I'm just back from a hire company that supplies welding shops. They want a floor-standing six-axis industrial arm for welding work, about 300 a year. Hirers treat arms roughly and seldom have a robot fitter.

**Work**
- The tool weighs 50 kg. Its centre of mass is up to 200 mm ahead of the mounting face and 100 mm off its axis.
- Reach is 2,012 mm, from the first axis to the wrist centre.
- The tool face is ISO 9409-1-100-6-M8.
- The base axis turns through at least 300°.
- The three main axes reach 100°/s and the wrist axes 150°/s.
- The arm returns to a point within ±0.1 mm.
- Each hirer brings his own hoses and cables, and needs places along the arm to fix them.

**Site**
- Their floor plates have four M20 anchors, 400 mm fore and aft by 410 mm across. Two 12 mm pins stand 344 mm apart on the front anchors' line.
- The base with its connections must stay within 750 × 650 mm.
- The arm weighs 650 kg at most. Their trucks lift it on forks of 100 × 40 mm.
- There is spatter and grinding dust, so IP54.
- The control cabinet stands apart and works at 400 V.

**Hire life**
- If a main axis is driven into the end of its travel, small spares must put it right, not a new casting.
- Worn cables are changed with the arm still anchored.
- After three months in the yard without power, the arm must still know its position.

It is a middle-priced product: cost counts, but so does a long hire life.

We have the usual resources of an arm builder: machining, sheet metal, welding, paint and assembly in house. Outside we can call on foundries for iron, steel and light alloys, forges, moulders, extruders, gear cutters, heat treaters, electronics assemblers and catalogue suppliers.

**Design reasoning**

**What 50 kg at full stretch asks of each axis**

The tool's centre lies up to 395 mm ahead of the wrist centre, if the flange stands 195 mm out. Stretched level, it is 2.2 m from the shoulder axis, J2: 50 × 9.81 × 2.2 = 1,080 N m. The arm's own weight adds about 1,650 by estimate, so J2 must hold 2,730 N m. J3 holds 50 × 9.81 × 1.35 = 660, and about 960 with the forearm. J4 and J5 see a lever of √(395² + 100²) = 407 mm, which gives 200 N m, or 210 with the hand's own weight. J6 sees 49.

J1 carries no weight about its axis, only inertia. The tool alone has 50 × 2.4² = 290 kg m², and the whole arm about 550 by estimate.

**A plain chain of links**

The reach is 200 + 850 + √(140² + 952²) = 2,012 mm. A parallel linkage could bring J3's motor and reducer, 35 kg, down to the shoulder. That saves 35 × 9.81 × 0.85 = 290 N m, a tenth of J2's load. It costs bars, more pivots to wear and some of the rearward swing, so J3 is driven at the elbow.

For the wrist, two motors could sit out at the wrist itself. They would add 12 × 9.81 × 0.95 = 112 N m to J3 and bring cables across J4. I put all three wrist motors at the elbow instead. A 12 mm shaft inside a 30 mm tube takes J5's and J6's drive down the forearm, and no cable crosses J4. The price is a long gear train, and a controller that must correct J5 and J6 when J4 turns.

**Keeping the middle of J1 free**

An upright motor under J1 would block the centre, where the cables should rise. On the turret, its own leads would have to pass through that centre too. So it lies in the base and drives through a 2:1 bevel pair. Its rear end is 105 + 230 = 335 mm behind the axis, and the sockets end at 395.

**Motors and reducers**

All six motors are bought, with brakes and absolute encoders. All six reducers are cycloidal units whose own main bearings carry the links, helped at J5 by a ball bearing on the near side.

| Axis | Motor | Ratio | Rated, N m | Needed, N m |
|---|---|---|---|---|
| J1 | 4 kW | 176 | 1,900 | inertia only |
| J2 | 5.5 kW | 141 | 3,100 | 2,730 |
| J3 | 4 kW | 141 | 1,480 | 960 |
| J4 | 1.5 kW | 114.5 | 300 | 210 |
| J5 | 1.5 kW | 84 | 245 | 210 |
| J6 | 1.5 kW | 72 | 170 | 49 |

J1's peak of 4,900 N m gives 4,900 / 550 = 9 rad/s², so 100°/s takes 0.2 s. J4's bearings are ordered for a tilt of 2,000 N m and see about 760 at rest.

**Play at the tool**

Play in the wrist gears is divided by the reducer behind them. J5's spur pair has 0.24 mm at 60 mm radius, which becomes 0.24 / 60 / 56 × 407 = 0.03 mm at the tool. Its mitre pair adds about 0.02. The bevel gears are therefore ground, matched pairs, set with shims in steps of 0.05 mm. Beside each reducer's pilot a diamond pin fixes only the angle, so pin and pilot don't fight over the centre.

**Iron near the floor, aluminium further out**

Base, turret, upper arm and elbow are ductile iron. Forearm, wrist body and tilt housing are A356-T6, since iron would weigh 2.6 times as much where it loads J2 most. The upper arm is a closed box with walls of about 12 mm. At its waist the second moment is about 17 × 10⁶ mm⁴, so even the 21 kN m of a crash gives 21 × 10⁶ × 82 / (17 × 10⁶) = 101 MPa.

At 300 a year these are sand castings. Die-casting tools would not pay, and weldments would need many plates and a stress relief. Sand asks for draft, cores with real prints and about 3 mm of stock on machined faces. Solid places that no riser reaches, such as the forearm's bracket bosses, need chills. Covers and brackets are laser-cut sheet, except the milled cover on the wrist. Rings and short shafts are turned, and spur gears are hobbed and case-hardened.

**Crashes that end in a small spare**

J1 stops on a 29.8 mm pin of toughened 42CrMo4, standing in a socket of the base. The drive's peak puts 4,900 / 0.208 = 24 kN on it, 78 mm above the socket. That is about 710 MPa, under its yield, which is at least 750 at this size. An overrun bends the pin, which is then lifted out and renewed.

J2 and J3 each have a steel block on the upper arm, with a buffer on each side: a polyurethane ring round a core of soft aluminium. J2's core sees 7,800 / 0.183 = 43 kN from the drive and yields at about 52. An overrun, estimated at 855 J, ends in 16 mm of travel at up to 116 kN: the ring takes the first 4, and the core is crushed by 12. A solid stop that gave 2 mm would meet the same energy with over 400 kN, and the castings would pay.

**Cables that come out with the rear plate**

The harness rises through a sleeve on J1's axis. There 0.8 m of torsion cable takes ±175°, or 219° a metre, against the 360 it is rated for. Its two trunks enter the upper arm on the J2 axis and leave on the J3 axis, with free loops outside. They end in a plug on a terminal box at the elbow, which feeds the wrist and J3 motors by short leads.

In the base, the cable clamps sit on a bracket fixed to the rear plate. Plate, sockets, bracket and harness come out together while the foot stays anchored. The J1 motor leaves by the same opening. Two lithium cells behind a hatch keep the encoders counting, and one holds while the other is changed.

The free loops stand up to 85 mm beyond the arm's far face, where a passing load would tear them. So a guard of 6 mm S355 stands before each: a plate 15 mm or more outside the cables, on a strap from the turret or the elbow that keeps out of the upper arm's sweep. A side push of 300 N on the elbow's plate, 330 mm below its strap, gives 300 × 330 / 444 = 223 MPa in the strap, against a yield of 355, which about 480 N would reach. But the strap is springy: its end turns by 99,000 × 330 / (210,000 × 1,332) = 0.117 rad, so the plate gives 0.117 × 330 = 39 mm there and leans on the cables. Two screws free each guard when the cables are changed.

**Building and repairing it**

J1's output screws enter from below, so turret and base are joined upside down. Gear case, motor and bottom cover follow, and then the whole is turned over. The rear plate, J2 and the upper arm come next. The wrist is built and shimmed on the bench. Its shafts slide into the forearm, the two are fitted to the elbow as one unit, and the elbow then goes onto the upper arm. The two cable guards go on last. For repair, forearm and wrist come off again at the sixteen J4 case screws.

**Check against the request**

- Payload: met on holding torque at the stated tool centre. J2 has only about 14% in hand and J5 about 17%, and that rests on estimated masses, so the finished arm is to be weighed link by link. Bearing ratings other than J4's are to be confirmed with the suppliers, and the forearm and wrist castings are to be load-tested.
- Reach, 2,012 mm: met.
- Tool face: met, with six M8 on a 100 mm circle, a 63 mm centring bore and an 8 mm pin hole.
- Base turn: met, 350°.
- Speed: J1 needs 2,930 rpm, J3 2,350 and J4 2,860, all within their motors' rated 3,000; J5 and J6 need less. J2 needs 2,350 rpm against a rated 2,020, so its 100°/s holds for short moves only, if the maker's torque curve allows it. That and the motor's heat have to be worked out, or a faster motor fitted, and the speed is to be tested.
- Repeatability: ±0.1 mm isn't shown. J1's bevel pair alone has 0.12 / 60 / 88 × 2,407 = 0.05 mm of play at the tool, so the play of all six axes has to be added up, and the arm is to be tested.
- Hose fixings: met, with threads on the upper arm, elbow, forearm and wrist cover.
- Anchors and pins: met, with anchor holes at 400 × 410 mm and 12 mm pin holes 344 mm apart on the front line.
- Base size: 660 × 570 mm over the sockets. That leaves 90 mm for the cabinet's plugs and their cables' bends, to be tested with side-outlet plugs, which have yet to be chosen.
- Mass: met by estimate, 559 kg.
- Forks: the openings are 123 × 64 mm, so met. Balance with the arm folded is to be tested.
- IP54: to be tested.
- 400 V: met, with 400 V motors and 500 V power connectors.
- Crash repair: to be tested. J4 to J6 have no hard stops and rely on the controller.
- Cable change while anchored: provided for, to be tested.
- Three months without power: two cells of about 2.4 Ah at 1 mA last 4,800 h, or 200 days. To be tested.
- Hire life: not shown. The lives of reducers, bearings, seals and cables have to be worked out for the hirers' duty.
- Price: not costed; quotes for 300 a year are needed.

The wrist needs a skilled fitter to shim, whom hirers seldom have. That stays open: the hire company must be asked whether it would stock ready-shimmed exchange wrists. A careless hirer can still snag the cable loops outside the arm, and a torn one can bare 400 V, so the cabinet must cut the power on an earth fault. Their guards take only light knocks from the side: at 300 N the elbow's plate already leans on its cables, and above about 420 N on its lower edge its strap stays bent. They are also open at the edges, where a slack hose can catch. Before release the elbow's guard needs 10 mm sheet, which cuts the 39 mm to 39 × (6 / 10)³ = 8, and both need closed edges; then they are to be tested.

design.py (build123d, millimetres) builds the pieces and their assembly, and ends with product, the parts list, where each made piece names the folder of its shop programs. Its other words: bodies: what moves as one, the first standing still; joins: how the copies of a body hold; joints: a tree, each at 0 in the pose drawn; couples: gears, screws, belts and cables; cables: drawn only; order: each copy with the way it comes from, and how far; show: about six seconds of the product at work; stands: false if it is held, hung or bolted down; mounted: what a wall, door or bench holds; yearly: how many are made in a year; spec: the ratings, loads, sizes and flows of such a product; drives: what moves each axis; tools: tool points with their payload. Part 1 of 5:

FILE: design.py
"""Six-axis industrial arm, 50 kg payload, 2012 mm reach."""
from functools import cache
from math import acos, atan2, cos, degrees, hypot, pi, radians, sin, sqrt, tan
from typing import NamedTuple

from build123d import *


# ---------------------------------------------------------------- axes
SHOULDER_X, SHOULDER_Z = 200, 545
ARM_LENGTH, ELBOW_OFFSET, FOREARM_LENGTH, FLANGE_X = 850, 140, 952, 195
ARM_LEAN, FOREARM_RISE = 22, 31
STOCK, DRAFT = 3, 1.5  # on castings
LEAD, PLAY, PRESS = 0.5, 0.02, 0.02  # lead-in chamfer; radial play of a pilot; how much a bearing is wider than its seat
X, Y, Z = Vector(1, 0, 0), Vector(0, 1, 0), Vector(0, 0, 1)

WORLD = Location()
ARM = Pos(SHOULDER_X, 0, SHOULDER_Z) * Rot(0, -ARM_LEAN, 0)
ELBOW = ARM * Pos(0, 0, ARM_LENGTH) * Rot(0, ARM_LEAN - FOREARM_RISE, 0)
FOREARM = ELBOW * Pos(0, 0, ELBOW_OFFSET)
WRIST = FOREARM * Pos(FOREARM_LENGTH, 0, 0)


def facing(axis, x=0, y=0, z=0):
    """A place whose z runs along one of the main axes."""
    return Plane((x, y, z), x_dir=Y if abs(axis.X) > 0.5 else X, z_dir=axis).location


def point(place, x=0, y=0, z=0):
    return (place * Pos(x, y, z)).position


def way(place, direction=Z):
    return point(place, *direction) - place.position


def polar(r, angle, u=0, v=0):
    return u + r * cos(radians(angle)), v + r * sin(radians(angle))


def circle_of(count, r, z, start=0):
    return [Vector(*polar(r, start + 360 * k / count), z) for k in range(count)]


# ---------------------------------------------------------------- machined features and screws
# Cap screws are of class 12.9. All screws but those of the earth wires go in with thread locker. The A356 castings are heat treated to T6.
PITCH = {3: 0.5, 4: 0.7, 5: 0.8, 6: 1, 8: 1.25, 10: 1.5, 12: 1.75, 16: 2}
CLEARANCE = {3: 3.4, 4: 4.5, 5: 5.5, 6: 6.6, 8: 9, 10: 11, 12: 13.5, 16: 17.5}
HEAD = {3: 5.5, 4: 7, 5: 8.5, 6: 10, 8: 13, 10: 16, 12: 18, 16: 24}
COUNTERBORE = {3: 6.5, 4: 8, 5: 10, 6: 11, 8: 15, 10: 18, 12: 20, 16: 26}
BUTTON = {4: 7.6, 5: 9.5, 10: 17.5}
SOCKET = {3: 2.5, 4: 3, 5: 4, 6: 5, 8: 6, 10: 8, 12: 10, 16: 14}
DRILL_POINT = tan(radians(20)) / 2  # height of a 140 degree point, per diameter
# The encoders are absolute within a motor turn, so marks need only show the right turn: J1, J4, J5 and J6 are set on theirs at 0 degrees.
# J2 and J3 are set by a pin, a service tool, through two reamed holes that line up at these joint angles.
MASTERING_PIN, MASTERING_ANGLE = 10, {2: 2, 3: 15}


class Cut(NamedTuple):
    """Round features of one size. They start at points and go in against axis.
    kind: drill, tap, ream, sink, flat (flat floor), seat (a fit), face; cored: the hole that is there; island: what stays; fine: a fine thread's pitch."""
    name: str
    kind: str
    points: list
    axis: Vector
    d: float
    depth: float
    through: bool = False
    cored: float = 0
    island: float = 0
    cone: int = 140
    fine: float = 0

    def moved(self, place):
        return self._replace(points=[point(place, *p) for p in self.points], axis=way(place, self.axis))

    @property
    def pitch(self):
        return self.fine or PITCH.get(self.d, 0)

    @property
    def drilled(self):
        return self.depth + (0 if self.through else {"tap": 2 * self.pitch, "ream": 1}.get(self.kind, 0))

    @property
    def pilot(self):
        return round(self.d - {"tap": self.pitch, "ream": 0.2 if self.d <= 13 else 0.5}.get(self.kind, 0) + 0.001, 1)

    @property
    def threads(self):
        return [{"male": False, "d": self.d, "pitch": self.pitch, "from": tuple(p), "to": tuple(p - self.axis * self.depth)} for p in self.points]


class Screws(NamedTuple):
    """Screws whose heads bear at points. grip: what they clamp; sink: the counterbore over the head's seat."""
    name: str
    d: int
    length: int
    points: list
    grip: float
    sink: float = 0
    axis: Vector = Z
    standard: str = "ISO4762"
    through: bool = False

    def moved(self, place):
        return self._replace(points=[point(place, *p) for p in self.points], axis=way(place, self.axis))

    @property
    def places(self):
        return [Plane(p, z_dir=self.axis).location for p in self.points]

    @property
    def holes(self):
        return Cut(self.name + " holes", "drill", self.points, self.axis, CLEARANCE[self.d], self.grip, True)

    @property
    def seats(self):
        if self.standard == "ISO10642":
            return Cut(self.name + " countersinks", "sink", self.points, self.axis, 2.25 * self.d, 1.125 * self.d)
        return Cut(self.name + " seats", "flat", [p + self.axis * self.sink for p in self.points], self.axis, COUNTERBORE[self.d], self.sink)

    @property
    def tapped(self):
        depth = round(self.length - self.grip + 1.5 * PITCH[self.d] + 0.5)
        return Cut(self.name + " threads", "tap", [p - self.axis * self.grip for p in self.points], self.axis, self.d, depth)

    def tapped_through(self, wall):
        return self.tapped._replace(depth=wall, through=True)


DOWELS = {"Dowel": (6, 16), "Diamond dowel": (6, 16), "Large diamond dowel": (10, 24), "J2 block dowel": (20, 50), "J3 block dowel": (16, 40)}
# Beside a pilot, a dowel only clocks. Its head is a diamond, pressed in with its two lands square to the radius, which leaves its distance from the pilot free by 0.09 or 0.14 either way.
DIAMONDS, DIAMOND_FLANK = {"Diamond dowel": (5.96, 1.2), "Large diamond dowel": (9.94, 2)}, 30  # the head's diameter and land; the slope of its flanks
DIAMOND_PRESS = 0.04  # its shank is so much over its H7 seat, so that it can't turn
HARD_DOWEL_FIT = (0.015, -0.03, 0.02)  # over the nominal size: the stop blocks' m6 dowels, their seats and the holes that slip over them


class Dowel(NamedTuple):
    """It stands half in each of two pieces that meet at the point at; axis points out of the one that it is pressed into, and radial away from their pilot."""
    name: str
    at: Vector
    axis: Vector
    radial: Vector = X

    def moved(self, place):
        return self._replace(at=point(place, *self.at), axis=way(place, self.axis), radial=way(place, self.radial))

    @property
    def diameters(self):
        """Of the dowel, its seat and its hole."""
        return [round(DOWELS[self.name][0] + over * ("block" in self.name), 3) for over in HARD_DOWEL_FIT]

    @property
    def seat(self):
        return Cut("Dowel hole", "ream", [self.at], self.axis, self.diameters[1], DOWELS[self.name][1] / 2 + 1)

    @property
    def hole(self):
        return self.seat._replace(axis=-self.axis, d=self.diameters[2])

    @property
    def place(self):
        return Plane(self.at - self.axis * DOWELS[self.name][1] / 2, x_dir=self.radial, z_dir=self.axis).location


def outline(corners, plane=Plane.XY):
    """A face through corners (u, v), or (u, v, radius) where they are rounded."""
    with BuildSketch() as flat:
        Polygon(*[c[:2] for c in corners], align=None)
        for u, v, radius in (c for c in corners if len(c) > 2):
            fillet(flat.vertices().sort_by_distance((u, v, 0))[0], radius)
    return plane * flat.sketch


def side(y):
    """The plane at y in which (u, v) is (x, z)."""
    return Plane.XZ.offset(-y)


def both_sides(half):
    """The whole of an outline that is symmetric about v = 0."""
    return half + [(c[0], -c[1], *c[2:]) for c in reversed(half) if c[1]]


def oblong(length, width, radius):
    return both_sides([(length / 2, width / 2, radius), (-length / 2, width / 2, radius)])


def spin(profile, place=WORLD, mode=Mode.ADD):
    """Revolves corners (r, z) about the z of place."""
    return revolve(place * outline(profile, Plane.XZ), Axis(place.position, way(place)), mode=mode)


def tube(inner, outer, low, high):
    return [(inner, low), (outer, low), (outer, high), (inner, high)]


def broken(profile, size=LEAD):
    """An anticlockwise turned profile with its outside corners chamfered."""
    result = []
    for a, b, c in zip(profile[-1:] + profile, profile, profile[1:] + profile[:1]):
        before, after = Vector(*b) - Vector(*a), Vector(*c) - Vector(*b)
        if b[0] and before.normalized().cross(after.normalized()).Z > 0.95 and min(before.length, after.length) > 2 * size:
            result += [tuple(Vector(*b) + step.normalized() * size)[:2] for step in (-before, after)]
        else:
            result.append(b)
    return result


def cutter(cut):
    r, depth = cut.d / 2, cut.depth
    if cut.kind == "sink":
        profile = [(0, 0), (0, -depth), (r, 0)]
    elif cut.island:
        profile = [(cut.island / 2 - LEAD, 0), (cut.island / 2, -LEAD), (cut.island / 2, -depth), (r, -depth), (r, 0)]
    else:
        mouth = [(r, -LEAD), (r + LEAD, 0)] if cut.kind == "seat" else [(r, 0)]
        floor = [(0, -depth), (r, -depth)]
        if cut.kind in ("drill", "tap", "ream") and not cut.through:
            tip = [(0, -cut.drilled - cut.pilot / 2 / tan(radians(cut.cone / 2))), (cut.pilot / 2, -cut.drilled)]
            floor = tip if cut.kind == "drill" else tip + [(cut.pilot / 2, -depth), (r, -depth)]
        profile = [(0, 0), *floor, *mouth]
    with BuildPart() as tool:
        spin(profile)
    return tool.part


def machine(*cuts):
    for cut in cuts:
        tool = cutter(cut)
        with Locations(*[Plane(p, z_dir=cut.axis).location for p in cut.points]):
            add(tool, mode=Mode.SUBTRACT)


def bar(x0, x1, y0, y1, z0, z1, mode=Mode.ADD):
    with Locations(((x0 + x1) / 2, (y0 + y1) / 2, (z0 + z1) / 2)):
        Box(abs(x1 - x0), abs(y1 - y0), abs(z1 - z0), mode=mode)


def drafted(corners, height, mode=Mode.ADD, parting=Plane.XY):
    """An outline drawn out to both sides of a parting plane, with draft."""
    with BuildPart(mode=Mode.PRIVATE) as both:
        for direction in (parting.z_dir, -parting.z_dir):
            extrude(outline(corners, parting), height, dir=direction, taper=1.2)
    add(both.part, mode=mode)


def ridge(out, at, pull=Z, stock=STOCK):
    """Leaves stock, with draft from the parting, on the end face that looks along out and is machined to at."""
    top, drop = stock - 0.2, 200 * tan(radians(1))
    extrude(outline([(-200, top - drop), (0, top), (200, top - drop), (200, 20), (-200, 20)], Plane(at, x_dir=pull, z_dir=pull.cross(out))), 200, both=True, mode=Mode.SUBTRACT)


def face(name, at, axis, d, cored=0, island=0, stock=STOCK):
    """Takes the stock off a face that ends up at the point at."""
    return Cut(name, "face", [Vector(at) + axis * stock], axis, d, stock, cored=cored, island=island)


def seat(name, at, axis, d, depth, cored=0, through=False, kind="seat"):
    return Cut(name, kind, [Vector(at)], axis, d, depth, through, cored)


def zero_mark(at, axis):
    return Cut("Zero mark", "drill", [Vector(at)], axis, 2, 0.5)


GREASE_PLUG, OUTLET_PLUG, FILLER_PLUG = (10, 1, 8), (12, 1.5, 10), (12, 1.5, 10.5)  # DIN 906, DIN 906 and DIN 908: thread, pitch, length


def port(name, points, axis, depth, through=True, plug=GREASE_PLUG):
    return Cut(name, "tap", [Vector(p) for p in points], axis, plug[0], depth, through, fine=plug[1])


# ---------------------------------------------------------------- keys, DIN 6885: shaft: width, height, depth in the shaft
# The tube of 30 takes a low key of part 3; the hollow inputs of 50 and 64 have smaller keys than the standard gives them
KEYS = {12: (4, 4, 2.5), 14: (5, 5, 3), 19: (6, 6, 3.5), 24: (8, 7, 4), 30: (8, 5, 3), 35: (10, 8, 5), 50: (10, 6, 3.5), 64: (12, 6, 3.5)}


def key_top(d):
    return d / 2 + KEYS[d][1] - KEYS[d][2]


def key_slot(d, middle, length, mode=Mode.ADD, less=0):
    """A key, or its seat, on the +x side of a shaft along z."""
    width, height, depth = KEYS[d]
    with BuildSketch(Plane.YZ.offset(d / 2 - depth)) as plan:
        with Locations((0, middle)):
            SlotOverall(length - less, width - less, rotation=90)
    extrude(plan.sketch, height, mode=mode)


def keyway(d, low, high):
    bar(0, key_top(d) + 0.3, -KEYS[d][0] / 2, KEYS[d][0] / 2, low, high, Mode.SUBTRACT)


# ---------------------------------------------------------------- servo motors: flange face at z = 0, shaft toward +z, plugs toward +y
class Motor(NamedTuple):
    name: str
    side: int
    length: int
    flat: int  # half the width of a side between the corner flutes
    flange: int
    spigot: float
    spigot_height: int
    bolt_circle: int
    bolt: int
    bolt_length: int
    shaft: int
    shaft_length: int
    plug: int
    cord: float  # of the O-ring round the spigot
    grams: int

    @property
    def screws(self):
        return Screws(f"Motor {self.side} screw", self.bolt, self.bolt_length, circle_of(4, self.bolt_circle / 2, -self.flange, 45), self.flange, axis=-Z)

    @property
    def o_ring(self):
        return round(self.spigot) + 1

    @property
    def shoulder(self):
        """Its radius, and its height over the flange."""
        return self.shaft / 2 + 3, self.spigot_height + 1

    def mounting(self, place, cored):
        """What a housing needs for it: a recess for the O-ring, the spigot's register and four threads."""
        recess = SQUEEZE * self.cord
        return [cut.moved(place) for cut in (seat("O-ring recess", (0, 0, 0), -Z, self.o_ring + 2.4 * self.cord, recess, cored, kind="flat"),
                                             seat("Motor register", (0, 0, recess), -Z, self.spigot, self.spigot_height, cored), self.screws.tapped)]

    def plugs(self, to_rear=False):
        """The places of the power plug and the encoder plug."""
        return [Pos(hand * 0.12 * self.side, self.side / 2, 1.5 * self.plug - self.length) * Rot(0, 180 * to_rear, 0) for hand in (-1, 1)]


FITTED = "with 24 V brake, absolute encoder, thermal protector, oil seal and plugs for its peak current"
MOTOR_180 = Motor(f"AC servo motor 180 frame 400 V 5.5 kW 26 N m {FITTED}", 180, 270, 47, 16, 114.3, 4, 200, 12, 35, 35, 65, 20, 2, 27000)
MOTOR_130 = Motor(f"AC servo motor 130 frame 400 V 4 kW 12.7 N m {FITTED}", 130, 230, 35, 13, 110, 6, 145, 8, 25, 24, 55, 16, 2, 14000)
MOTOR_100 = Motor(f"AC servo motor 100 frame 400 V 1.5 kW 4.8 N m {FITTED}", 100, 170, 28, 10, 95, 5, 115, 8, 20, 19, 40, 16, 1.5, 6000)
MOTORS = {1: MOTOR_130, 2: MOTOR_180, 3: MOTOR_130, 4: MOTOR_100, 5: MOTOR_100, 6: MOTOR_100}
LID_SLOTS = {180: [(-18, 11), (11, 17)], 130: [(0, 24)], 100: [(0, 18)]}  # x, length
SHAFT_THREAD = Cut("Centre thread", "tap", [Z * MOTOR_100.shaft_length], Z, 6, 16)  # DIN 332
CORD, GROOVE_WIDTH, SQUEEZE = 2, 2.7, 0.75  # O-rings are squeezed to this share of their cord
GROOVE_DEPTH = SQUEEZE * CORD


def o_ring_groove(bore, z, into):
    spin(tube(bore / 2 - 0.3, bore / 2 - 0.3 + GROOVE_WIDTH, *sorted((z, z + into * GROOVE_DEPTH))), mode=Mode.SUBTRACT)


def motor_bays(m):
    """From and to of the stator, the brake and the encoder."""
    return [(-round(a * m.length), -round(b * m.length)) for a, b in ((0.55, 0.14), (0.8, 0.67), (0.94, 0.84))]


def motor_bearings(m):
    """The width of the rotor's two bearings, and where they stand."""
    return round(0.08 * m.length), (-round(0.12 * m.length), -round(0.65 * m.length))


@cache
def make_motor_housing(m):
    half, room = m.side / 2, round(0.43 * m.side)
    with BuildPart() as p:
        with BuildSketch(Plane.XY.offset(-m.length)):
            Rectangle(m.side, m.side)
            with GridLocations(m.side, m.side, 2, 2):
                Circle(half - m.flat, mode=Mode.SUBTRACT)
        extrude(amount=m.length - m.flange)
        chamfer(p.faces().sort_by(Axis.Z)[0].edges(), 1.5)
        with BuildSketch(Plane.XY.offset(-m.flange)) as flange:
            Rectangle(m.side, m.side)
            chamfer(flange.vertices(), round(m.side - sqrt(2) * (m.bolt_circle / 2 + m.bolt + 0.5)))
        extrude(amount=m.flange)
        spin(broken(tube(0, m.spigot / 2 - PLAY, -1, m.spigot_height)))
        spin(tube(0, m.shaft / 2 + PLAY, motor_bays(m)[2][0], m.spigot_height), mode=Mode.SUBTRACT)
        spin(tube(0, m.shoulder[0] + 0.5, -3, m.spigot_height), mode=Mode.SUBTRACT)
        for low, high in motor_bays(m):
            spin(tube(0, room, low, high), mode=Mode.SUBTRACT)
        width, stands = motor_bearings(m)
        for z in stands:
            spin(tube(0, m.shaft + 2, z, z + width), mode=Mode.SUBTRACT)
        machine(m.screws.holes)
        with BuildSketch(Plane.XY.offset(-m.length)) as lid:
            for x, length in LID_SLOTS[m.side]:
                with Locations((x, -0.04 * m.side)):
                    SlotOverall(length, 0.05 * m.side)
        extrude(lid.sketch, 4, mode=Mode.SUBTRACT)
    return p.part


@cache
def make_motor_ring(m, bay):
    """The stator (0), the brake (1) or the encoder (2)."""
    with BuildPart() as p:
        spin(tube(round(0.27 * m.side) if bay == 0 else m.shaft / 2 + 0.5, round(0.43 * m.side), *motor_bays(m)[bay]))
    return p.part


@cache
def make_motor_bearing(m):
    return turned(broken(tube(m.shaft / 2, m.shaft + 2, 0, motor_bearings(m)[0])))


@cache
def make_motor_rotor(m):
    (low, high), _, (end, _) = motor_bays(m)
    r, core, (collar, top) = m.shaft / 2, round(0.27 * m.side) - 0.8, m.shoulder
    with BuildPart() as p:
        spin(broken([(0, end + 1), (r, end + 1), (r, low + 0.1), (core, low + 0.1), (core, high - 0.1), (r, high - 0.1),
                     (r, -2), (collar, -2), (collar, top), (r, top), (r, m.shaft_length), (0, m.shaft_length)]))
        key_slot(m.shaft, m.shaft_length / 2 + 4, m.shaft_length - 14, less=2 * PLAY)
        if m == MOTOR_100:
            machine(SHAFT_THREAD)
    return p.part


@cache
def make_plug(d):
    """Keyed right-angle plug: it stands on y = 0 and its cable leaves toward +z."""
    with BuildPart() as p:
        spin([(0, 0), (d / 2, 0), (d / 2, 0.5 * d), (0.44 * d, 0.55 * d), (0.44 * d, 2 * d, 3), (0, 2 * d)], facing(Y))
        spin([(0, 0), (0.38 * d, 0), (0.38 * d, d), (0.47 * d, 1.1 * d), (0.47 * d, 1.8 * d), (0.4 * d, 2 * d), (0, 2 * d)], Pos(0, 1.5 * d, 0))
    return p.part


# ---------------------------------------------------------------- reducers: case flange seats on z = 0, output toward +z.
# They are ordered with their inputs keyed, and with the grooves and holes drawn here; their sizes are near those of catalogue units
class Reducer(NamedTuple):
    name: str
    ratio: int
    body: float  # radii
    flange: float
    bore: float
    output: float
    low: int  # heights
    flange_top: int
    top: int
    face: int
    shaft: int  # input: diameter, bore, from, to
    hollow: int
    shaft_low: int
    shaft_top: int
    case_screws: Screws
    output_screws: Screws
    grams: int
    shoulder: int = 0  # the height on the input against which its gear is set

    @property
    def journal(self):
        return self.shaft / 2 + 3 * bool(self.shoulder)

    @property
    def races(self):
        """The section of the two main bearings, and where they stand."""
        return round(self.bore / 9), (self.low + 7, self.low + round(0.6 * (self.top - self.low)))

    @property
    def input_race(self):
        """The ring by which the input runs in the output."""
        return self.journal + 2, self.shaft_top - 14, self.shaft_top - 8

    @property
    def o_ring(self):
        return round(2 * self.body) + 2


RV1 = Reducer("hollow cycloidal reducer size 200, 88:1, 1960 N m", 88, 142, 166, 119, 119, -70, 20, 20, 26, 64, 50, -130, 10,
              Screws("J1 case screw", 12, 30, circle_of(16, 158, 10), 10, 10),
              Screws("J1 output screw", 12, 100, circle_of(12, 92, -51, 15), 77, 13, -Z), 48000, -101)
RV2 = Reducer("cycloidal reducer size 320, 141:1, 3136 N m", 141, 122.5, 147.5, 105, 105, -28, 24, 54, 70, 52, 35, -56, 40,
              Screws("J2 case screw", 12, 45, circle_of(16, 136, 24, 11.25), 24),
              Screws("J2 output screw", 16, 45, circle_of(12, 78, 96, 15), 26, 3), 40000)
RV3 = Reducer("cycloidal reducer size 160, 141:1, 1600 N m", 141, 95, 119, 85, 85, -40, 20, 32, 43, 38, 24, -88, 20,
              Screws("J3 case screw", 10, 40, circle_of(16, 107, 20, 11.25), 20),
              Screws("J3 output screw", 12, 40, circle_of(12, 62, 67, 15), 24, 3), 21000)
RV4 = Reducer("hollow cycloidal reducer size 170, 59:1, 420 N m, main bearings for a tilt of 2000 N m and 4000 at a stop", 59, 70, 85, 62, 70, -20, 22, 30, 50, 50, 36, -45, 45,
              Screws("J4 case screw", 6, 25, circle_of(16, 77.5, 16, 11.25), 16, 6),
              Screws("J4 output screw", 6, 45, circle_of(16, 62, 85, 11.25), 35), 8800, -16)
RV5 = Reducer("cycloidal reducer size 25, 56:1, 245 N m", 56, 53, 66.5, 46, 46, -5, 14, 34, 42, 14, 0, -22, 30,
              Screws("J5 case screw", 5, 25, circle_of(16, 60.5, 14, 11.25), 14),
              Screws("J5 output screw", 8, 20, circle_of(8, 30, 50, 22.5), 8), 3800, -1)
RV6 = Reducer("cycloidal reducer size 25 in a long case, 56:1, 245 N m", 56, 50, 65, 44, 49, -50, 13, 13, 17, 12, 0, -78, 5,
              Screws("J6 case screw", 5, 20, circle_of(16, 57.5, 7, 11.25), 7, 6),
              Screws("J6 output screw", 6, 16, circle_of(12, 38.5, 25, 15), 8, 8), 3800, -61)
REDUCERS = {1: RV1, 2: RV2, 3: RV3, 4: RV4, 5: RV5, 6: RV6}
RING_TOP, J2_SEAT_Y, J3_SEAT_Y, J4_SEAT_X, J5_SEAT_Y, J6_SEAT_X = 230, 86, 128, 200, 42, 162
AT_RV1 = Pos(0, 0, RING_TOP)  # each in the frame of the link that carries its case
AT_RV2 = facing(Y, SHOULDER_X, J2_SEAT_Y, SHOULDER_Z)
AT_RV3 = facing(Y, y=J3_SEAT_Y)
AT_RV4 = facing(X, J4_SEAT_X, z=ELBOW_OFFSET)
AT_RV5 = facing(Y, y=J5_SEAT_Y)
AT_RV6 = facing(X, J6_SEAT_X)
ARM_ON_RV2, ARM_ON_RV3 = facing(Y, y=J2_SEAT_Y), facing(Y, y=J3_SEAT_Y, z=ARM_LENGTH)
J2_FLOOR_Y, J3_FLOOR_Y = J2_SEAT_Y + RV2.low - 3, J3_SEAT_Y + RV3.low - 3  # of the rooms that take them
GEAR_CASE_SCREWS = Screws("Gear case screw", 6, 25, [Vector(*polar(129, 48 * k), RV1.low - 12) for k in range(-3, 4)], 12, 4, -Z)
GEAR_CASE_O_RING = 241
OUTPUT_O_RINGS = {1: 216, 2: 120, 3: 100, 4: 104, 5: 44, 6: 56}  # in the output faces
GREASE_WAYS = {1: [(0, -56)], 2: [(-46, 0)], 3: [(-34, 0)], 5: [(-16, 0)], 6: [(-16, 0)]}  # through the outputs, to the plugs
PILOT_D = {4: 100, 6: 50}  # recesses in the output faces
PILOT_DEPTH = 4
J4_MARK = zero_mark((-RV4.output, 0, 44), -X)


def dowel_between(n, screws, z, axis, inward=0):
    """Clocks a case or an output, between its first two screws."""
    first = screws.points[0]
    angle = degrees(atan2(first.Y, first.X)) + 180 / len(screws.points)
    return Dowel("Large diamond dowel" if n <= 3 else "Diamond dowel", Vector(*polar(hypot(first.X, first.Y) - inward, angle), z), axis, Vector(polar(1, angle)))


CASE_DOWELS = {n: dowel_between(n, r.case_screws, 0, -Z, 6 * (n == 1)) for n, r in REDUCERS.items()}
OUTPUT_DOWELS = {n: dowel_between(n, r.output_screws, r.face, Z) for n, r in REDUCERS.items()}


def case_cuts(n):
    screws = REDUCERS[n].case_screws
    return [screws.holes, CASE_DOWELS[n].seat] + [screws.seats] * bool(screws.sink) + [GEAR_CASE_SCREWS.tapped] * (n == 1)


def case_fixing(n, place):
    """What a housing needs for a reducer's case."""
    return [REDUCERS[n].case_screws.moved(place).tapped, CASE_DOWELS[n].moved(place).hole]


def output_cuts(n):
    r = REDUCERS[n]
    pilot = [seat("Pilot", (0, 0, r.face), Z, PILOT_D[n], PILOT_DEPTH + 0.5)] if n in PILOT_D else []
    ways = [Cut("Grease ways", "drill", [Vector(u, v, r.face) for u, v in GREASE_WAYS[n]], Z, 10 if n <= 3 else 6, r.face - r.low, True)] if n in GREASE_WAYS else []
    return pilot + ways + [OUTPUT_DOWELS[n].seat] + [J4_MARK] * (n == 4) + ([r.output_screws.holes, r.output_screws.seats] if n == 1 else [r.output_screws.tapped])


@cache
def make_reducer_case(n):
    r = REDUCERS[n]
    nose = [(r.flange, r.flange_top), (r.body, r.flange_top), (r.body, r.top)] if r.top > r.flange_top else [(r.flange, r.top)]
    with BuildPart() as p:
        spin(broken([(r.bore, r.low), (r.body - PLAY, r.low), (r.body - PLAY, 0), (r.flange, 0), *nose, (r.bore, r.top)]))
        if n == 1:
            o_ring_groove(GEAR_CASE_O_RING, r.low, 1)
        else:
            o_ring_groove(r.o_ring, 0, 1)
        machine(*case_cuts(n))
    return p.part


@cache
def make_reducer_output(n):
    r = REDUCERS[n]
    inner, outer, (section, stands) = r.journal + 0.05, r.bore - PLAY, r.races
    gap = r.top + 1
    flange = [(outer, gap), (r.output, gap), (r.output, r.face)] if r.output > r.bore else [(outer, r.face)]
    closed = [(inner, r.face)] if n in (1, 4) else [(0, r.face), (0, r.shaft_top + 0.1), (inner, r.shaft_top + 0.1)]
    with BuildPart() as p:
        spin(broken([(inner, r.low + 6 - (n == 5)), (outer, r.low + 6 - (n == 5)), *flange, *closed]))
        for z in stands:
            spin(tube(r.bore - section - PLAY, r.bore, z - PLAY, z + section + PLAY), mode=Mode.SUBTRACT)
        race, low, high = r.input_race
        spin(tube(0, race + 0.05, low - 0.05, high + 0.05), mode=Mode.SUBTRACT)
        o_ring_groove(OUTPUT_O_RINGS[n], r.face, -1)
        machine(*output_cuts(n))
    return p.part


@cache
def make_main_bearing(n):
    r = REDUCERS[n]
    with BuildPart() as p:
        spin(broken(tube(r.bore - r.races[0], r.bore, 0, r.races[0])))
    return p.part


@cache
def make_reducer_input(n):
    r = REDUCERS[n]
    with BuildPart() as p:
        if n in (2, 3):  # the input gear takes the motor's keyed shaft, which ends 2 short of its floor
            end = {2: J2_MOTOR_Y - J2_SEAT_Y, 3: J3_MOTOR_Y - J3_SEAT_Y}[n] + MOTORS[n].shaft_length + 2
            spin(broken([(r.hollow / 2, r.shaft_low), (r.shaft / 2, r.shaft_low), (r.shaft / 2, r.shaft_top), (0, r.shaft_top), (0, end), (r.hollow / 2, end)]))
            keyway(r.hollow, r.shaft_low, end - 1)
        else:
            spin(broken([(r.hollow / 2, r.shaft_low), (r.shaft / 2, r.shaft_low), (r.shaft / 2, r.shoulder), (r.journal, r.shoulder), (r.journal, r.shaft_top), (r.hollow / 2, r.shaft_top)]))
            length = 24 if r.hollow else 14
            key_slot(r.shaft, r.shaft_low + 1.5 + length / 2, length, less=2 * PLAY)
        spin(tube(r.journal - 1, *r.input_race))
    return p.part


# ---------------------------------------------------------------- gears: axis z, a tooth and the keyway toward +x.
class Spur(NamedTuple):
    module: float
    teeth: int
    low: float  # of the teeth
    high: float
    bore: int
    profile: list  # of the blank
    set_screw: tuple = ()  # size, length, height, radius of the hub

    @property
    def backlash(self):
        return 0.06 * self.module


def spur(module, teeth, low, high, bore, back, front, set_screw=(), opened=()):
    """back, front: the hub's corners below and above the teeth; opened: those of a wider bore."""
    tip = module * (teeth / 2 + 1)
    start, end = (back or [(0, low)])[0][1], (front or [(0, high)])[-1][1]
    return Spur(module, teeth, low, high, bore, broken([(bore / 2, start), *back, (tip, low), (tip, high), *front, *(opened or [(bore / 2, end)])]), set_screw)


class Bevel(NamedTuple):
    """Its apex is the origin, and its back lies at z = back."""
    name: str
    module: float
    teeth: int
    mate: int
    width: int
    back: int
    hub: float
    bore: int
    set_screw: tuple
    grams: int
    web: tuple = ()  # across the bore: its hole, its two faces, and the recess before it, which centres a thrust bearing


BEVEL_THINNING = 0.02  # of each tooth, per module


def flank(module, teeth, backlash):
    """Radius and half angle of a 20 degree involute tooth at its root, two places up its flank and its tip."""
    r, pressure = module * teeth / 2, radians(20)
    base, root, tip = r * cos(pressure), r - 1.25 * module, r + module
    first = max(base, root + 0.2 * module)
    half = lambda at: (pi * module / 2 - backlash) / (2 * r) + tan(pressure) - pressure - tan(acos(base / at)) + acos(base / at)
    return [(root, half(first) + 0.08 * module / root)] + [(at, half(at)) for at in (first, (first + tip) / 2, tip)]


def set_screw_cut(gear):
    size, _, z, hub = gear.set_screw
    return Cut("Set screw thread", "tap", [Vector(-hub, 0, z)], -X, size, hub - gear.bore / 2 + 1.5, True)


def set_screw_place(gear):
    return facing(-X, -gear.bore / 2 - gear.set_screw[1], z=gear.set_screw[2])


@cache
def make_spur(name):
    g = SPURS[name]
    shape, step = flank(g.module, g.teeth, g.backlash), 360 / g.teeth
    left = [polar(r, degrees(a)) for r, a in shape]
    right = [polar(r, step - degrees(a)) for r, a in shape]
    with BuildPart() as p:
        spin(g.profile)
        with BuildSketch(Plane.XY.offset(g.low), mode=Mode.PRIVATE) as gap:
            with BuildLine():
                ThreePointArc(*left[1:])
                Polyline(left[1], left[0], right[0], right[1])
                ThreePointArc(*right[1:])
                Polyline(left[3], polar(shape[3][0] + 1, 0), polar(shape[3][0] + 1, step), right[3])
            make_face()
        tool = extrude(gap.sketch, g.high - g.low, dir=Z, mode=Mode.PRIVATE)
        with PolarLocations(0, g.teeth):
            add(tool, mode=Mode.SUBTRACT)
        keyway(g.bore, min(z for _, z in g.profile), max(z for _, z in g.profile))
        if g.set_screw:
            machine(set_screw_cut(g))
    return p.part


@cache
def make_bevel(name):
    g = BEVELS[name]
    cone = atan2(g.teeth, g.mate)
    outer = g.module * hypot(g.teeth, g.mate) / 2
    inner, virtual = outer - g.width, g.teeth / cos(cone)
    shape = [(r * sin(a), r * cos(a) - g.module * virtual / 2) for r, a in flank(g.module, virtual, BEVEL_THINNING * g.module)]
    shape[0] = (shape[0][0], -1.5 * g.module)
    on_cone = lambda at, rise, across=0: Vector(outer * sin(cone) + rise * cos(cone), across, outer * cos(cone) - rise * sin(cone)) * (at / outer)

    def tooth_end(at):
        a, b = ([on_cone(at, rise, hand * across) for across, rise in shape] for hand in (1, -1))
        return Face(Wire([Edge.make_line(a[0], a[1]), Edge.make_three_point_arc(*a[1:]), Edge.make_line(a[3], b[3]),
                          Edge.make_three_point_arc(*b[:0:-1]), Edge.make_line(b[1], b[0]), Edge.make_line(b[0], a[0])]))

    toe, heel = on_cone(inner - 0.2, -1.25 * g.module), on_cone(outer + 0.2, -1.25 * g.module)
    step = g.bore / 2 + 2  # touches a bearing's inner ring only
    hole, floor = [(g.bore / 2, toe.Z)], 0
    if g.web:
        eye, front, floor, recess = g.web
        hole = [(g.bore / 2, floor), (eye / 2, floor), (eye / 2, front), (recess / 2, front), (recess / 2, toe.Z + 5), (recess / 2 + 1.5, toe.Z)]
    with BuildPart() as p:
        spin([(toe.X, toe.Z), (heel.X, heel.Z), (heel.X - g.module, heel.Z + 1.5 * g.module), (g.hub, heel.Z + 1.5 * g.module), (g.hub, g.back - 0.5),
              (step, g.back - 0.5), (step, g.back), (g.bore / 2 + LEAD, g.back), (g.bore / 2, g.back - LEAD), *hole])
        tooth = loft([tooth_end(inner), tooth_end(outer)], ruled=True, mode=Mode.PRIVATE)
        with PolarLocations(0, g.teeth):
            add(tooth)
        keyway(g.bore, floor, g.back)
        machine(set_screw_cut(g))
    return p.part


def meshed(place, teeth, mate_place, mate_teeth, contact):
    """place, turned about its z until its teeth lie in the gaps of its mate at the point of contact."""
    def seen(at):
        p = point(at.inverse(), *contact)
        return degrees(atan2(p.Y, p.X)), way(at).cross(contact - at.position)
    (angle, runs), (mate_angle, mate_runs) = seen(place), seen(mate_place)
    share = (1 if runs.dot(mate_runs) > 0 else -1) * mate_angle * mate_teeth / 360 + 0.5
    return place * Rot(0, 0, (angle - share * 360 / teeth) % (360 / teeth))


def bevel_meshed(place, g, mate_place):
    return meshed(place, g.teeth, mate_place, g.mate, place.position + (way(place) * g.mate + way(mate_place) * g.teeth) * (g.module / 2))


def spur_meshed(place, g, mate_place, mate):
    apart = mate_place.position - place.position
    apart -= way(place) * apart.dot(way(place))
    return meshed(place, g.teeth, mate_place, mate.teeth, place.position + apart * (g.teeth / (g.teeth + mate.teeth)))


PINION_RELIEF, PINION_FLOOR, PINION_WASHER = 25, MOTOR_100.shaft_length + 1, (6.4, 24, 3)
PINION_SCREW = Screws("Pinion screw", 6, 16, [Z * (PINION_FLOOR + PINION_WASHER[2])], PINION_FLOOR + PINION_WASHER[2] - MOTOR_100.shaft_length)
LONG_PINIONS = (4, 5)


def relief(top):
    return [(PINION_RELIEF / 2, top), (PINION_RELIEF / 2, PINION_FLOOR), (MOTOR_100.shaft / 2, PINION_FLOOR)]


# Heights on the pinions count from the motor's flange, those on the other gears from their own backs.
SPURS = {
    "J4 pinion": spur(2, 34, 76, 92, 19, [(17.5, 6), (17.5, 76)], [], (6, 8, 22, 17.5), relief(92)),
    "J5 pinion": spur(2, 40, 47, 63, 19, [(17.5, 6), (17.5, 47)], [], (6, 8, 22, 17.5), relief(63)),
    "J6 pinion": spur(2, 28, 19, 35, 19, [(17.5, 6), (17.5, 19)], [], (6, 8, 12, 17.5)),
    "J4 wheel": spur(2, 66, 0, 14, 50, [], [(35, 14), (35, 28)], (6, 10, 21, 35)),
    "J5 wheel": spur(2, 60, 0, 14, 30, [], [(23, 14), (23, 26)], (6, 8, 20, 23)),
    "J6 wheel": spur(2, 36, 2, 16, 12, [(8.5, 0), (8.5, 2)], [(14, 16), (14, 28)], (6, 8, 22, 14)),
    "Transfer gear": spur(1.5, 48, 3.5, 13.5, 12, [(8.5, 0), (8.5, 3.5)], []),
}
# The bevel gears come as matched pairs, with their mounting distances marked. Their ground Zerol teeth are drawn straight
BEVELS = {
    "J1 bevel pinion": Bevel("case-hardened, ground bevel gear m3 z20, bore 24", 3, 20, 40, 20, 95, 22, 24, (8, 10, 80, 22), 560),
    "J1 bevel wheel": Bevel("case-hardened, ground bevel gear m3 z40, bore 64", 3, 40, 20, 20, 56, 44, 64, (8, 12, 47, 44), 1100),
    "J5 mitre pinion": Bevel("case-hardened, ground mitre gear m2 z26, stepped bore 30", 2, 26, 26, 10, 60, 21, 30, (6, 6, 50, 21), 270, (16, 38, 41, 26.2)),
    "J5 mitre wheel": Bevel("case-hardened, ground mitre gear m2 z26, bore 14", 2, 26, 26, 10, 40, 15, 14, (5, 8, 35, 15), 170),
    "J6 mitre gear": Bevel("case-hardened, ground mitre gear m2 z16, bore 12", 2, 16, 16, 7, 28, 11, 12, (4, 5, 24, 11), 50),
}
# A gear's thrust holds it back against a shim on its shaft's shoulder or thrust bearing. The shim is picked to the measured distance before the pair is shut in.
SHIMS = {"J1 pinion shim": ("J1 bevel pinion", 3), "J1 wheel shim": ("J1 bevel wheel", 1), "J5 wheel shim": ("J5 mitre wheel", 1), "J6 gear shim": ("J6 mitre gear", 1)}  # its gear, thickness


@cache
def make_shim(name):
    gear, thick = SHIMS[name]
    bore, back = BEVELS[gear].bore, BEVELS[gear].back
    with BuildPart() as p:
        spin(tube(bore / 2 + 0.05, bore / 2 + 5, back, back + thick))
        keyway(bore, back, back + thick)
    return p.part


# ---------------------------------------------------------------- base
FOOT_X, FOOT_Y, FOOT_TOP, FOOT_CORNER, PAD_HEIGHT = 265, 285, 32, 88, 3
DRUM_R, DRUM_BORE, DRUM_TOP, CONE_R, CONE_TOP = 185, 158, 185, 222, 131
FORK_TOP, FORK_X, FORK_FOOT_X, FORK_WAY = 127, 86, 136, (150, 273, 52, 116)
BOX_REAR, BOX_FRONT, BOX_Y, BOX_TOP, BASE_WALL = -362, -285, 115, 164, 13
ANCHORS = [Vector(x, y, 0) for x in (-200, 200) for y in (-205, 205)]
J1_MOTOR_X, J1_MOTOR_Z = -105, 72
AT_MOTOR1 = facing(X, J1_MOTOR_X, z=J1_MOTOR_Z) * Rot(0, 0, 90)
NOTCH_R, NOTCH_WIDTH, NOTCH_DEPTH, RING_SPIGOT, RING_PLAY = 173, 22, 30, 6, 0.1
RING_SCREWS = Screws("Ring screw", 12, 35, circle_of(16, NOTCH_R, RING_TOP - NOTCH_DEPTH, 11.25), RING_TOP - NOTCH_DEPTH - DRUM_TOP, NOTCH_DEPTH)
PLATE_THICK, PLATE_SIZE, PLATE_Z = 3, (224, 162), 82
FOAM, SPACER = 3, (6.2, 10, 2)  # the plate's gasket, and the rings that keep the screws from crushing it
PLATE_X = BOX_REAR - SPACER[2]
PLATE_POINTS = [(y, z) for y in (-105, 105) for z in (14, 153)] + [(y, 153) for y in (-35, 35)]
PLATE_SCREWS = Screws("Plate screw", 6, 12, [Vector(PLATE_X - PLATE_THICK, y, z) for y, z in PLATE_POINTS], PLATE_THICK + SPACER[2], axis=-X)
REAR_OPENING = [(97, 22, 4), (99, 29, 4), (99, 128, 8), (84, 143, 8)]  # y, z; open below, so that the J1 motor comes out to the rear
MASTER_Y, MASTER_THICK, MASTER_TOP = -62, 24, 203
MASTER_OUTLINE = [(-342, BOX_TOP), (-296, BOX_TOP), (-296, 184, 6), (-262, 184, 6), (-262, 176, 1), (-200, 176, 6), (-200, 211, 6), (-234, 211, 1), (-234, MASTER_TOP, 6),
                  (-282, MASTER_TOP, 6), (-282, 215, 2), (-290, 215, 2), (-290, MASTER_TOP, 6), (-342, MASTER_TOP, 2)]
POINTER1_X = -243
MASTER_MARK = zero_mark((POINTER1_X - 2.5, MASTER_Y, MASTER_TOP), Z)
MASTER_SCREWS = Screws("Mastering screw", 8, 40, [Vector(x, MASTER_Y, MASTER_TOP - 9) for x in (-330, -308)], MASTER_TOP - 9 - BOX_TOP, 9)
BASE_UNDER = [Cut("Foot pads", "face", [p - Z * STOCK for p in ANCHORS], -Z, 100, STOCK),
              Cut("Anchor holes", "drill", ANCHORS, -Z, 24, FOOT_TOP + 1, True),
              Cut("Locating holes", "ream", [Vector(200, y, 0) for y in (-172, 172)], -Z, 12, FOOT_TOP + 1, True)]
FLOOR_THICK, FLOOR_R, FLOOR_Y, FLOOR_SEAT = 2.5, 222, 150, 5
FLOOR_POINTS = both_sides([(BOX_REAR + 28, BOX_Y - 7), (-240, BOX_Y - 8), (-100, FLOOR_Y - 6), (100, FLOOR_Y - 6), (202, 70)])
FLOOR_SCREWS = Screws("Bottom cover screw", 3, 10, [Vector(u, v, FLOOR_THICK) for u, v in FLOOR_POINTS], FLOOR_THICK, standard="ISO10642")
AT_FLOOR = facing(-Z, z=FLOOR_SEAT)
# The J1 stop: a tough pin stands in a socket of the base, and meets a dog under the turret's skirt at 175.4 degrees either way, 78 over the socket's mouth.
# The drive's peak, 24 kN there, leaves it straight. It bends at 51 kN, which socket and dog bear, and so takes up an overrun of 1.5 kJ in 22 degrees.
# It is then lifted out at one of the skirt's flats and renewed.
STOP_R, STOP_ANGLE, STOP_BOSS_R, STOP_BOSS_TOP, STOP_SOCKET = 208, 150, 33, 155, (30, 65)
STOP_PIN, STOP_NOSE, STOP_TAPER = (29.8, 160), 46, 12  # the nose and the dog's flanks have the same slope
STOP_DOG, STOP_BUTTRESS = (176, 215, 20, 16), (196, 52)  # from and to radius, height, thickness at the tip; out to this radius, inside the pin's path, the dog is so long
AT_STOP = Pos(*polar(STOP_R, STOP_ANGLE), STOP_BOSS_TOP - STOP_SOCKET[1])
STOP_PROFILE = broken([(0, 0), (STOP_PIN[0] / 2, 0), (STOP_PIN[0] / 2, STOP_PIN[1] - STOP_NOSE), (STOP_PIN[0] / 2 - STOP_NOSE * tan(radians(STOP_TAPER)), STOP_PIN[1]), (0, STOP_PIN[1])], 1)
STOP_SCREW = Screws("Stop pin screw", 8, 20, [point(AT_STOP, y=STOP_PIN[0] / 2 + 20, z=15)], 0, axis=Y, standard="ISO4026")  # keeps the pin from riding up
STOP_THREAD = Cut("Stop pin thread", "tap", [STOP_SCREW.points[0] + Y], Y, STOP_SCREW.d, STOP_SCREW.length + 2, True)
RING_DOWEL = Dowel("Large diamond dowel", Vector(NOTCH_R - 1, 0, DRUM_TOP), Z).moved(Rot(0, 0, 22.5))
BASE_JIG = [PLATE_SCREWS.tapped, FLOOR_SCREWS.moved(AT_FLOOR).tapped, MASTER_SCREWS.tapped_through(BASE_WALL + 1), STOP_THREAD]
GATE_FLAT = (FOOT_X - 1, 126, 212)  # x, from and to y; where the runner is milled off
BASE_JACKS = Cut("Levelling threads", "tap", [Vector(x, y, FOOT_TOP) for x in (-236, 236) for y in (-140, 140)], Z, 10, FOOT_TOP - PAD_HEIGHT, True)
ANCHOR_SEATS = Cut("Anchor seats", "flat", [p + Z * (FOOT_TOP + 1) for p in ANCHORS], Z, 44, 2, cored=24)
BASE_TOP = [face("Drum face", (0, 0, DRUM_TOP), Z, 2 * DRUM_R + 6, 2 * (DRUM_BORE - STOCK)),
            seat("Ring register", (0, 0, DRUM_TOP), Z, 2 * DRUM_BORE, RING_SPIGOT + 2, 2 * (DRUM_BORE - STOCK)),
            face("Mastering pad", (-319, MASTER_Y, BOX_TOP), Z, 64), ANCHOR_SEATS,
            seat("Stop socket", point(AT_STOP, z=STOP_SOCKET[1]), Z, *STOP_SOCKET, kind="flat"), RING_SCREWS.tapped, RING_DOWEL.seat]


def rear_opening(low, plane):
    half = [(REAR_OPENING[0][0], low), *REAR_OPENING]
    return outline(half + [(-c[0], *c[1:]) for c in reversed(half)], plane)


def floor_outline(more=0, rear=BOX_REAR):
    """The bottom cover, or its recess."""
    r, y, strip = FLOOR_R + more, FLOOR_Y + more, BOX_Y - 1 + more
    with BuildSketch() as flat:
        Circle(r)
        Rectangle(2 * r + 2, 2 * y, mode=Mode.INTERSECT)
        add(outline(both_sides([(0, strip), (rear, strip, 2 + 4 * more)])))
        fillet([v for v in flat.vertices() if abs(v.X) < r and abs(v.Y) > strip - 1], 12)
    return flat.sketch


FLOOR_RECESS = (2, BOX_REAR - 24)


@cache
def base_skin():
    notch = FOOT_X - 38
    with BuildPart() as p:
        plan = both_sides([(notch, 0), (notch, 95, 30), (FOOT_X, 128, 22), (FOOT_X, FOOT_Y, FOOT_CORNER), (-FOOT_X, FOOT_Y, FOOT_CORNER), (-FOOT_X, 0)])
        extrude(outline(plan, Plane.XY.offset(PAD_HEIGHT)), FOOT_TOP - PAD_HEIGHT, dir=Z, taper=DRAFT)
        fillet(p.faces().sort_by(Axis.Z)[-1].edges(), 3)
        spin([(0, FOOT_TOP - 5), (CONE_R + 2, FOOT_TOP - 5), (DRUM_R + 0.5, CONE_TOP, 40), (DRUM_R - 0.5, DRUM_TOP + STOCK), (0, DRUM_TOP + STOCK)])
        with BuildPart(mode=Mode.PRIVATE) as forks:
            extrude(outline([(-FORK_FOOT_X - 2, FOOT_TOP - 4), (FORK_FOOT_X + 2, FOOT_TOP - 4), (FORK_X, FORK_TOP, 12), (-FORK_X, FORK_TOP, 12)], side(0)), FOOT_Y, both=True)
            extrude(outline([(-FOOT_Y + 1, 0), (FOOT_Y - 1, 0), (FOOT_Y - 4, FORK_TOP + 0.5), (-FOOT_Y + 4, FORK_TOP + 0.5)], Plane.YZ), FOOT_X, both=True, mode=Mode.INTERSECT)
            fillet([e for e in forks.edges() if abs(e.center().Y) > FORK_WAY[1] and e.center().Z > FOOT_TOP], 5)
        add(forks.part)
        with BuildPart(mode=Mode.PRIVATE) as box:
            extrude(outline(both_sides([(BOX_FRONT + 4, BOX_Y + 2), (BOX_REAR - 5.8, BOX_Y + 2)]), Plane.XY.offset(PAD_HEIGHT)), BOX_TOP - PAD_HEIGHT - 1, dir=Z, taper=DRAFT)
            fillet([e for e in box.edges() if e.center().X > BOX_REAR and e.center().Z > FOOT_TOP], 4)
        add(box.part)
        roof = [(BOX_Y - 1, PAD_HEIGHT), (BOX_Y - 4, 128, 20), (62, 153, 20)]
        extrude(outline(roof + [(-c[0], *c[1:]) for c in reversed(roof)], Plane.YZ.offset(BOX_FRONT - 10)), 190, dir=X)
        spin([(0, BOX_TOP - 2), (31, BOX_TOP - 2), (29, BOX_TOP + STOCK), (0, BOX_TOP + STOCK)], Pos(-319, MASTER_Y))
        spin([(0, FOOT_TOP - 5), (STOP_BOSS_R + 4, FOOT_TOP - 5), (STOP_BOSS_R, STOP_BOSS_TOP, 3), (0, STOP_BOSS_TOP)], Pos(*polar(STOP_R, STOP_ANGLE)))
        for anchor in ANCHORS:
            spin([(0, -STOCK), (46, -STOCK), (48, PAD_HEIGHT + 1), (0, PAD_HEIGHT + 1)], Pos(anchor))
    return p.part


@cache
def base_core():
    """The drum's room, the motor tunnel and the rear opening, with their prints."""
    inner, flat = BOX_Y - BASE_WALL - 2, FORK_WAY[0] - BASE_WALL + 1
    with BuildPart() as p:
        spin([(0, -30), (CONE_R - 22, -30), (CONE_R - 16, PAD_HEIGHT), (CONE_R - 16, FOOT_TOP, 20), (DRUM_R - 16, CONE_TOP, 20), (DRUM_BORE - STOCK, 150), (DRUM_BORE - STOCK, DRUM_TOP + STOCK),
              (DRUM_BORE - STOCK - 4, DRUM_TOP + 30), (0, DRUM_TOP + 30)])
        for hand in (-1, 1):
            extrude(outline([(hand * (flat - 3), -31), (hand * 230, -31), (hand * 230, 150), (hand * 160, 150), (hand * flat, 128), (hand * flat, PAD_HEIGHT)], Plane.YZ), 230, both=True, mode=Mode.SUBTRACT)
        roof = [(inner - 2, -25), (inner, PAD_HEIGHT), (inner, 120, 10), (58, 141, 10)]
        extrude(outline(roof + [(-c[0], *c[1:]) for c in reversed(roof)], Plane.YZ.offset(BOX_FRONT - 20)), 200, dir=X)
        extrude(outline([(BOX_REAR + 18, -24), (BOX_FRONT - 12, -24), (BOX_FRONT - 12, BOX_TOP - BASE_WALL, 6), (BOX_REAR + 16, BOX_TOP - BASE_WALL, 6)], side(0)), inner - 1, both=True)
        extrude(rear_opening(-24, Plane.YZ.offset(BOX_REAR + 20)), 50, dir=-X)
        extrude(outline([(1 - inner, 36), (-inner - 4, 44), (-inner - 4, 100), (1 - inner, 108), (10 - inner, 108), (10 - inner, 36)], Plane.YZ.offset(BOX_REAR + 24)), 76, dir=X)  # beside the motor's plugs
        spin([(0, -10), (STOP_BOSS_R - 3, -10, 8), (STOP_BOSS_R - 2, STOP_SOCKET[1] + 10), (0, STOP_SOCKET[1] + 10)], AT_STOP, Mode.SUBTRACT)
    return p.part

@cache
def fork_cores():
    """The fork ways and the pockets under them."""
    y0, y1, z0, z1 = FORK_WAY
    with BuildPart() as p:
        for hand in (-1, 1):
            with BuildSketch(Plane.YZ):
                with Locations((hand * (y0 + y1) / 2, (z0 + z1) / 2)):
                    RectangleRounded(y1 - y0, z1 - z0, 6)
            extrude(amount=180, both=True)
            with BuildSketch(Plane.XY.offset(PAD_HEIGHT), mode=Mode.PRIVATE) as pocket:
                with Locations((0, hand * (y0 + y1 + 2) / 2)):
                    RectangleRounded(236, y1 - y0 - 6, 16)
            extrude(pocket.sketch, z0 - PAD_HEIGHT - BASE_WALL - 2, taper=4)
            extrude(pocket.sketch, -25, taper=4)
    return p.part


@cache
def make_base():
    with BuildPart() as p:
        add(base_skin())
        add([base_core(), fork_cores()], mode=Mode.SUBTRACT)
        machine(*BASE_UNDER, *BASE_TOP, *BASE_JIG, BASE_JACKS)
        extrude(Pos(0, 0, FLOOR_SEAT) * floor_outline(*FLOOR_RECESS), FLOOR_SEAT, dir=-Z, mode=Mode.SUBTRACT)
        bar(BOX_REAR - 20, BOX_REAR, -FOOT_Y, FOOT_Y, -10, DRUM_TOP, Mode.SUBTRACT)
        bar(GATE_FLAT[0], FOOT_X + 1, *GATE_FLAT[1:], PAD_HEIGHT, FOOT_TOP, Mode.SUBTRACT)
    return p.part


@cache
def make_stop_pin():
    return turned(STOP_PROFILE)


class Clamp(NamedTuple):
    """A split plastic block that its screws draw shut from above; cables pass along its y."""
    size: tuple
    ways: tuple  # x, height, diameter
    screw: tuple  # diameter, length
    places: tuple  # of the screws


def clamp_screws(name):
    clamp = CLAMPS[name]
    return Screws(f"{name} screw", *clamp.screw, [Vector(u, v, clamp.size[2]) for u, v in clamp.places], clamp.size[2]).moved(AT_CLAMPS[name])


# The harness is held on a bracket that is drawn out with the rear plate while the robot stands anchored, 0.8 m of cable from the clamps on the turret.
BRACKET_THICK, BRACKET_Z, BRACKET_FLANGE, BRACKET_BAR, BRACKET_LEG = 3, 12, (100, 26), (8, 26), (56, 95, 80)  # flange: width, height; bar: from and to the plate; leg: from and to y, length
BASE_CLAMPS = {"Power clamp": 1, "Signal clamp": -1}  # their sides
CLAMPS = {"Power clamp": Clamp((28, 28, 46), ((-3, 18.5, 17), (-3, 35.5, 14), (-3, 5.5, 5)), (4, 50), ((10, -7), (10, 7))),
          "Signal clamp": Clamp((28, 28, 26), ((3, 7.5, 10), (-1.5, 19, 6), (7.5, 19, 6)), (4, 30), ((-10, -7), (-10, 7)))}
AT_CLAMPS = {name: Pos(PLATE_X + BRACKET_LEG[2] - 14, hand * (BRACKET_LEG[1] - 14), BRACKET_Z + BRACKET_THICK) * Rot(0, 0, -90) for name, hand in BASE_CLAMPS.items()}
BRACKET_SCREWS = Screws("Bracket screw", 5, 8, [Vector(PLATE_X - PLATE_THICK, y, 30) for y in (-38, 38)], PLATE_THICK, axis=-X)
BRACKET_THREADS = [s.tapped_through(BRACKET_THICK) for s in (BRACKET_SCREWS, *map(clamp_screws, BASE_CLAMPS))]


def bracket_outline(rear):
    """The tray, whose legs pass the motor on both sides, with the flange's tongue out to rear."""
    (near, far), (inner, outer, length), tongue = (PLATE_X + x for x in BRACKET_BAR), BRACKET_LEG, BRACKET_FLANGE[0] / 2
    return both_sides([(far, inner, 6), (PLATE_X + length, inner, 2), (PLATE_X + length, outer, 2), (near, outer, 2), (near, tongue), (rear, tongue)])


@cache
def make_harness_bracket():
    t, top, bend = BRACKET_THICK, BRACKET_Z + BRACKET_FLANGE[1], PLATE_X + 2 * BRACKET_THICK
    with BuildPart() as p:
        extrude(outline(bracket_outline(bend), Plane.XY.offset(BRACKET_Z)), t, dir=Z)
        section = [(bend + 1, BRACKET_Z), (PLATE_X, BRACKET_Z, 2 * t), (PLATE_X, top), (PLATE_X + t, top), (PLATE_X + t, BRACKET_Z + t, t), (bend + 1, BRACKET_Z + t)]
        extrude(outline(section, side(0)), BRACKET_FLANGE[0] / 2, both=True)
        machine(*BRACKET_THREADS)
    return p.part


@cache
def make_bottom_cover():
    with BuildPart() as p:
        extrude(floor_outline(), FLOOR_THICK, dir=Z)
        machine(FLOOR_SCREWS.holes, FLOOR_SCREWS.seats)
    return p.part


RING_PROFILE = broken([(RV1.body, DRUM_TOP - RING_SPIGOT), (DRUM_BORE - RING_PLAY, DRUM_TOP - RING_SPIGOT), (DRUM_BORE - RING_PLAY, DRUM_TOP), (DRUM_R, DRUM_TOP), (DRUM_R, RING_TOP), (RV1.body, RING_TOP)])
RING_CUTS = [RING_SCREWS.holes, *case_fixing(1, AT_RV1)]
RING_EYES = Cut("Lifting threads", "tap", circle_of(4, NOTCH_R + 2, RING_TOP), Z, 8, RING_TOP - DRUM_TOP, True)


@cache
def make_mounting_ring():
    with BuildPart() as p:
        spin(RING_PROFILE)
        with BuildSketch(Plane.XY.offset(RING_TOP)):
            with PolarLocations(NOTCH_R + NOTCH_WIDTH / 2, len(RING_SCREWS.points), 11.25):
                SlotCenterToCenter(NOTCH_WIDTH, NOTCH_WIDTH)
        extrude(amount=-NOTCH_DEPTH, mode=Mode.SUBTRACT)
        machine(*RING_CUTS, RING_EYES, RING_DOWEL.hole)
    return p.part


# J1 gear case.
CASE_TOP, CASE_FLOOR, CASE_BOTTOM, CASE_ROOM = RING_TOP + RV1.low, 87, 72, 67
SLEEVE_D, SLEEVE_BORE, SEAL = 46, 40, (45, 60, 8)
CASE_FACE = [face("Spigot face", (0, 0, CASE_TOP + 4), Z, 250, 2 * CASE_ROOM, stock=4.5), seat("Seal seat", (0, 0, CASE_FLOOR), Z, SEAL[1], SEAL[2], 50),
             face("Flange and spigot", (0, 0, CASE_TOP), Z, 280, island=2 * (RV1.bore - PLAY), stock=4),
             GEAR_CASE_SCREWS.moved(AT_RV1).holes._replace(points=[p + Z * 12 for p in GEAR_CASE_SCREWS.moved(AT_RV1).points], axis=Z, depth=18)]
CASE_INLET = Cut("Grease inlet thread", "tap", [Vector(54, 0, CASE_FLOOR - 12)], -Z, 10, 14, True)
CASE_UNDER = [GEAR_CASE_SCREWS.moved(AT_RV1).seats._replace(d=12, points=[p - Z * 6 for p in GEAR_CASE_SCREWS.moved(AT_RV1).points], depth=6), CASE_INLET]
CASE_MOTOR = [face("Motor face", AT_MOTOR1.position, -X, 130, 80), *MOTOR_130.mounting(AT_MOTOR1, 76)]
CASE_PAD = 65
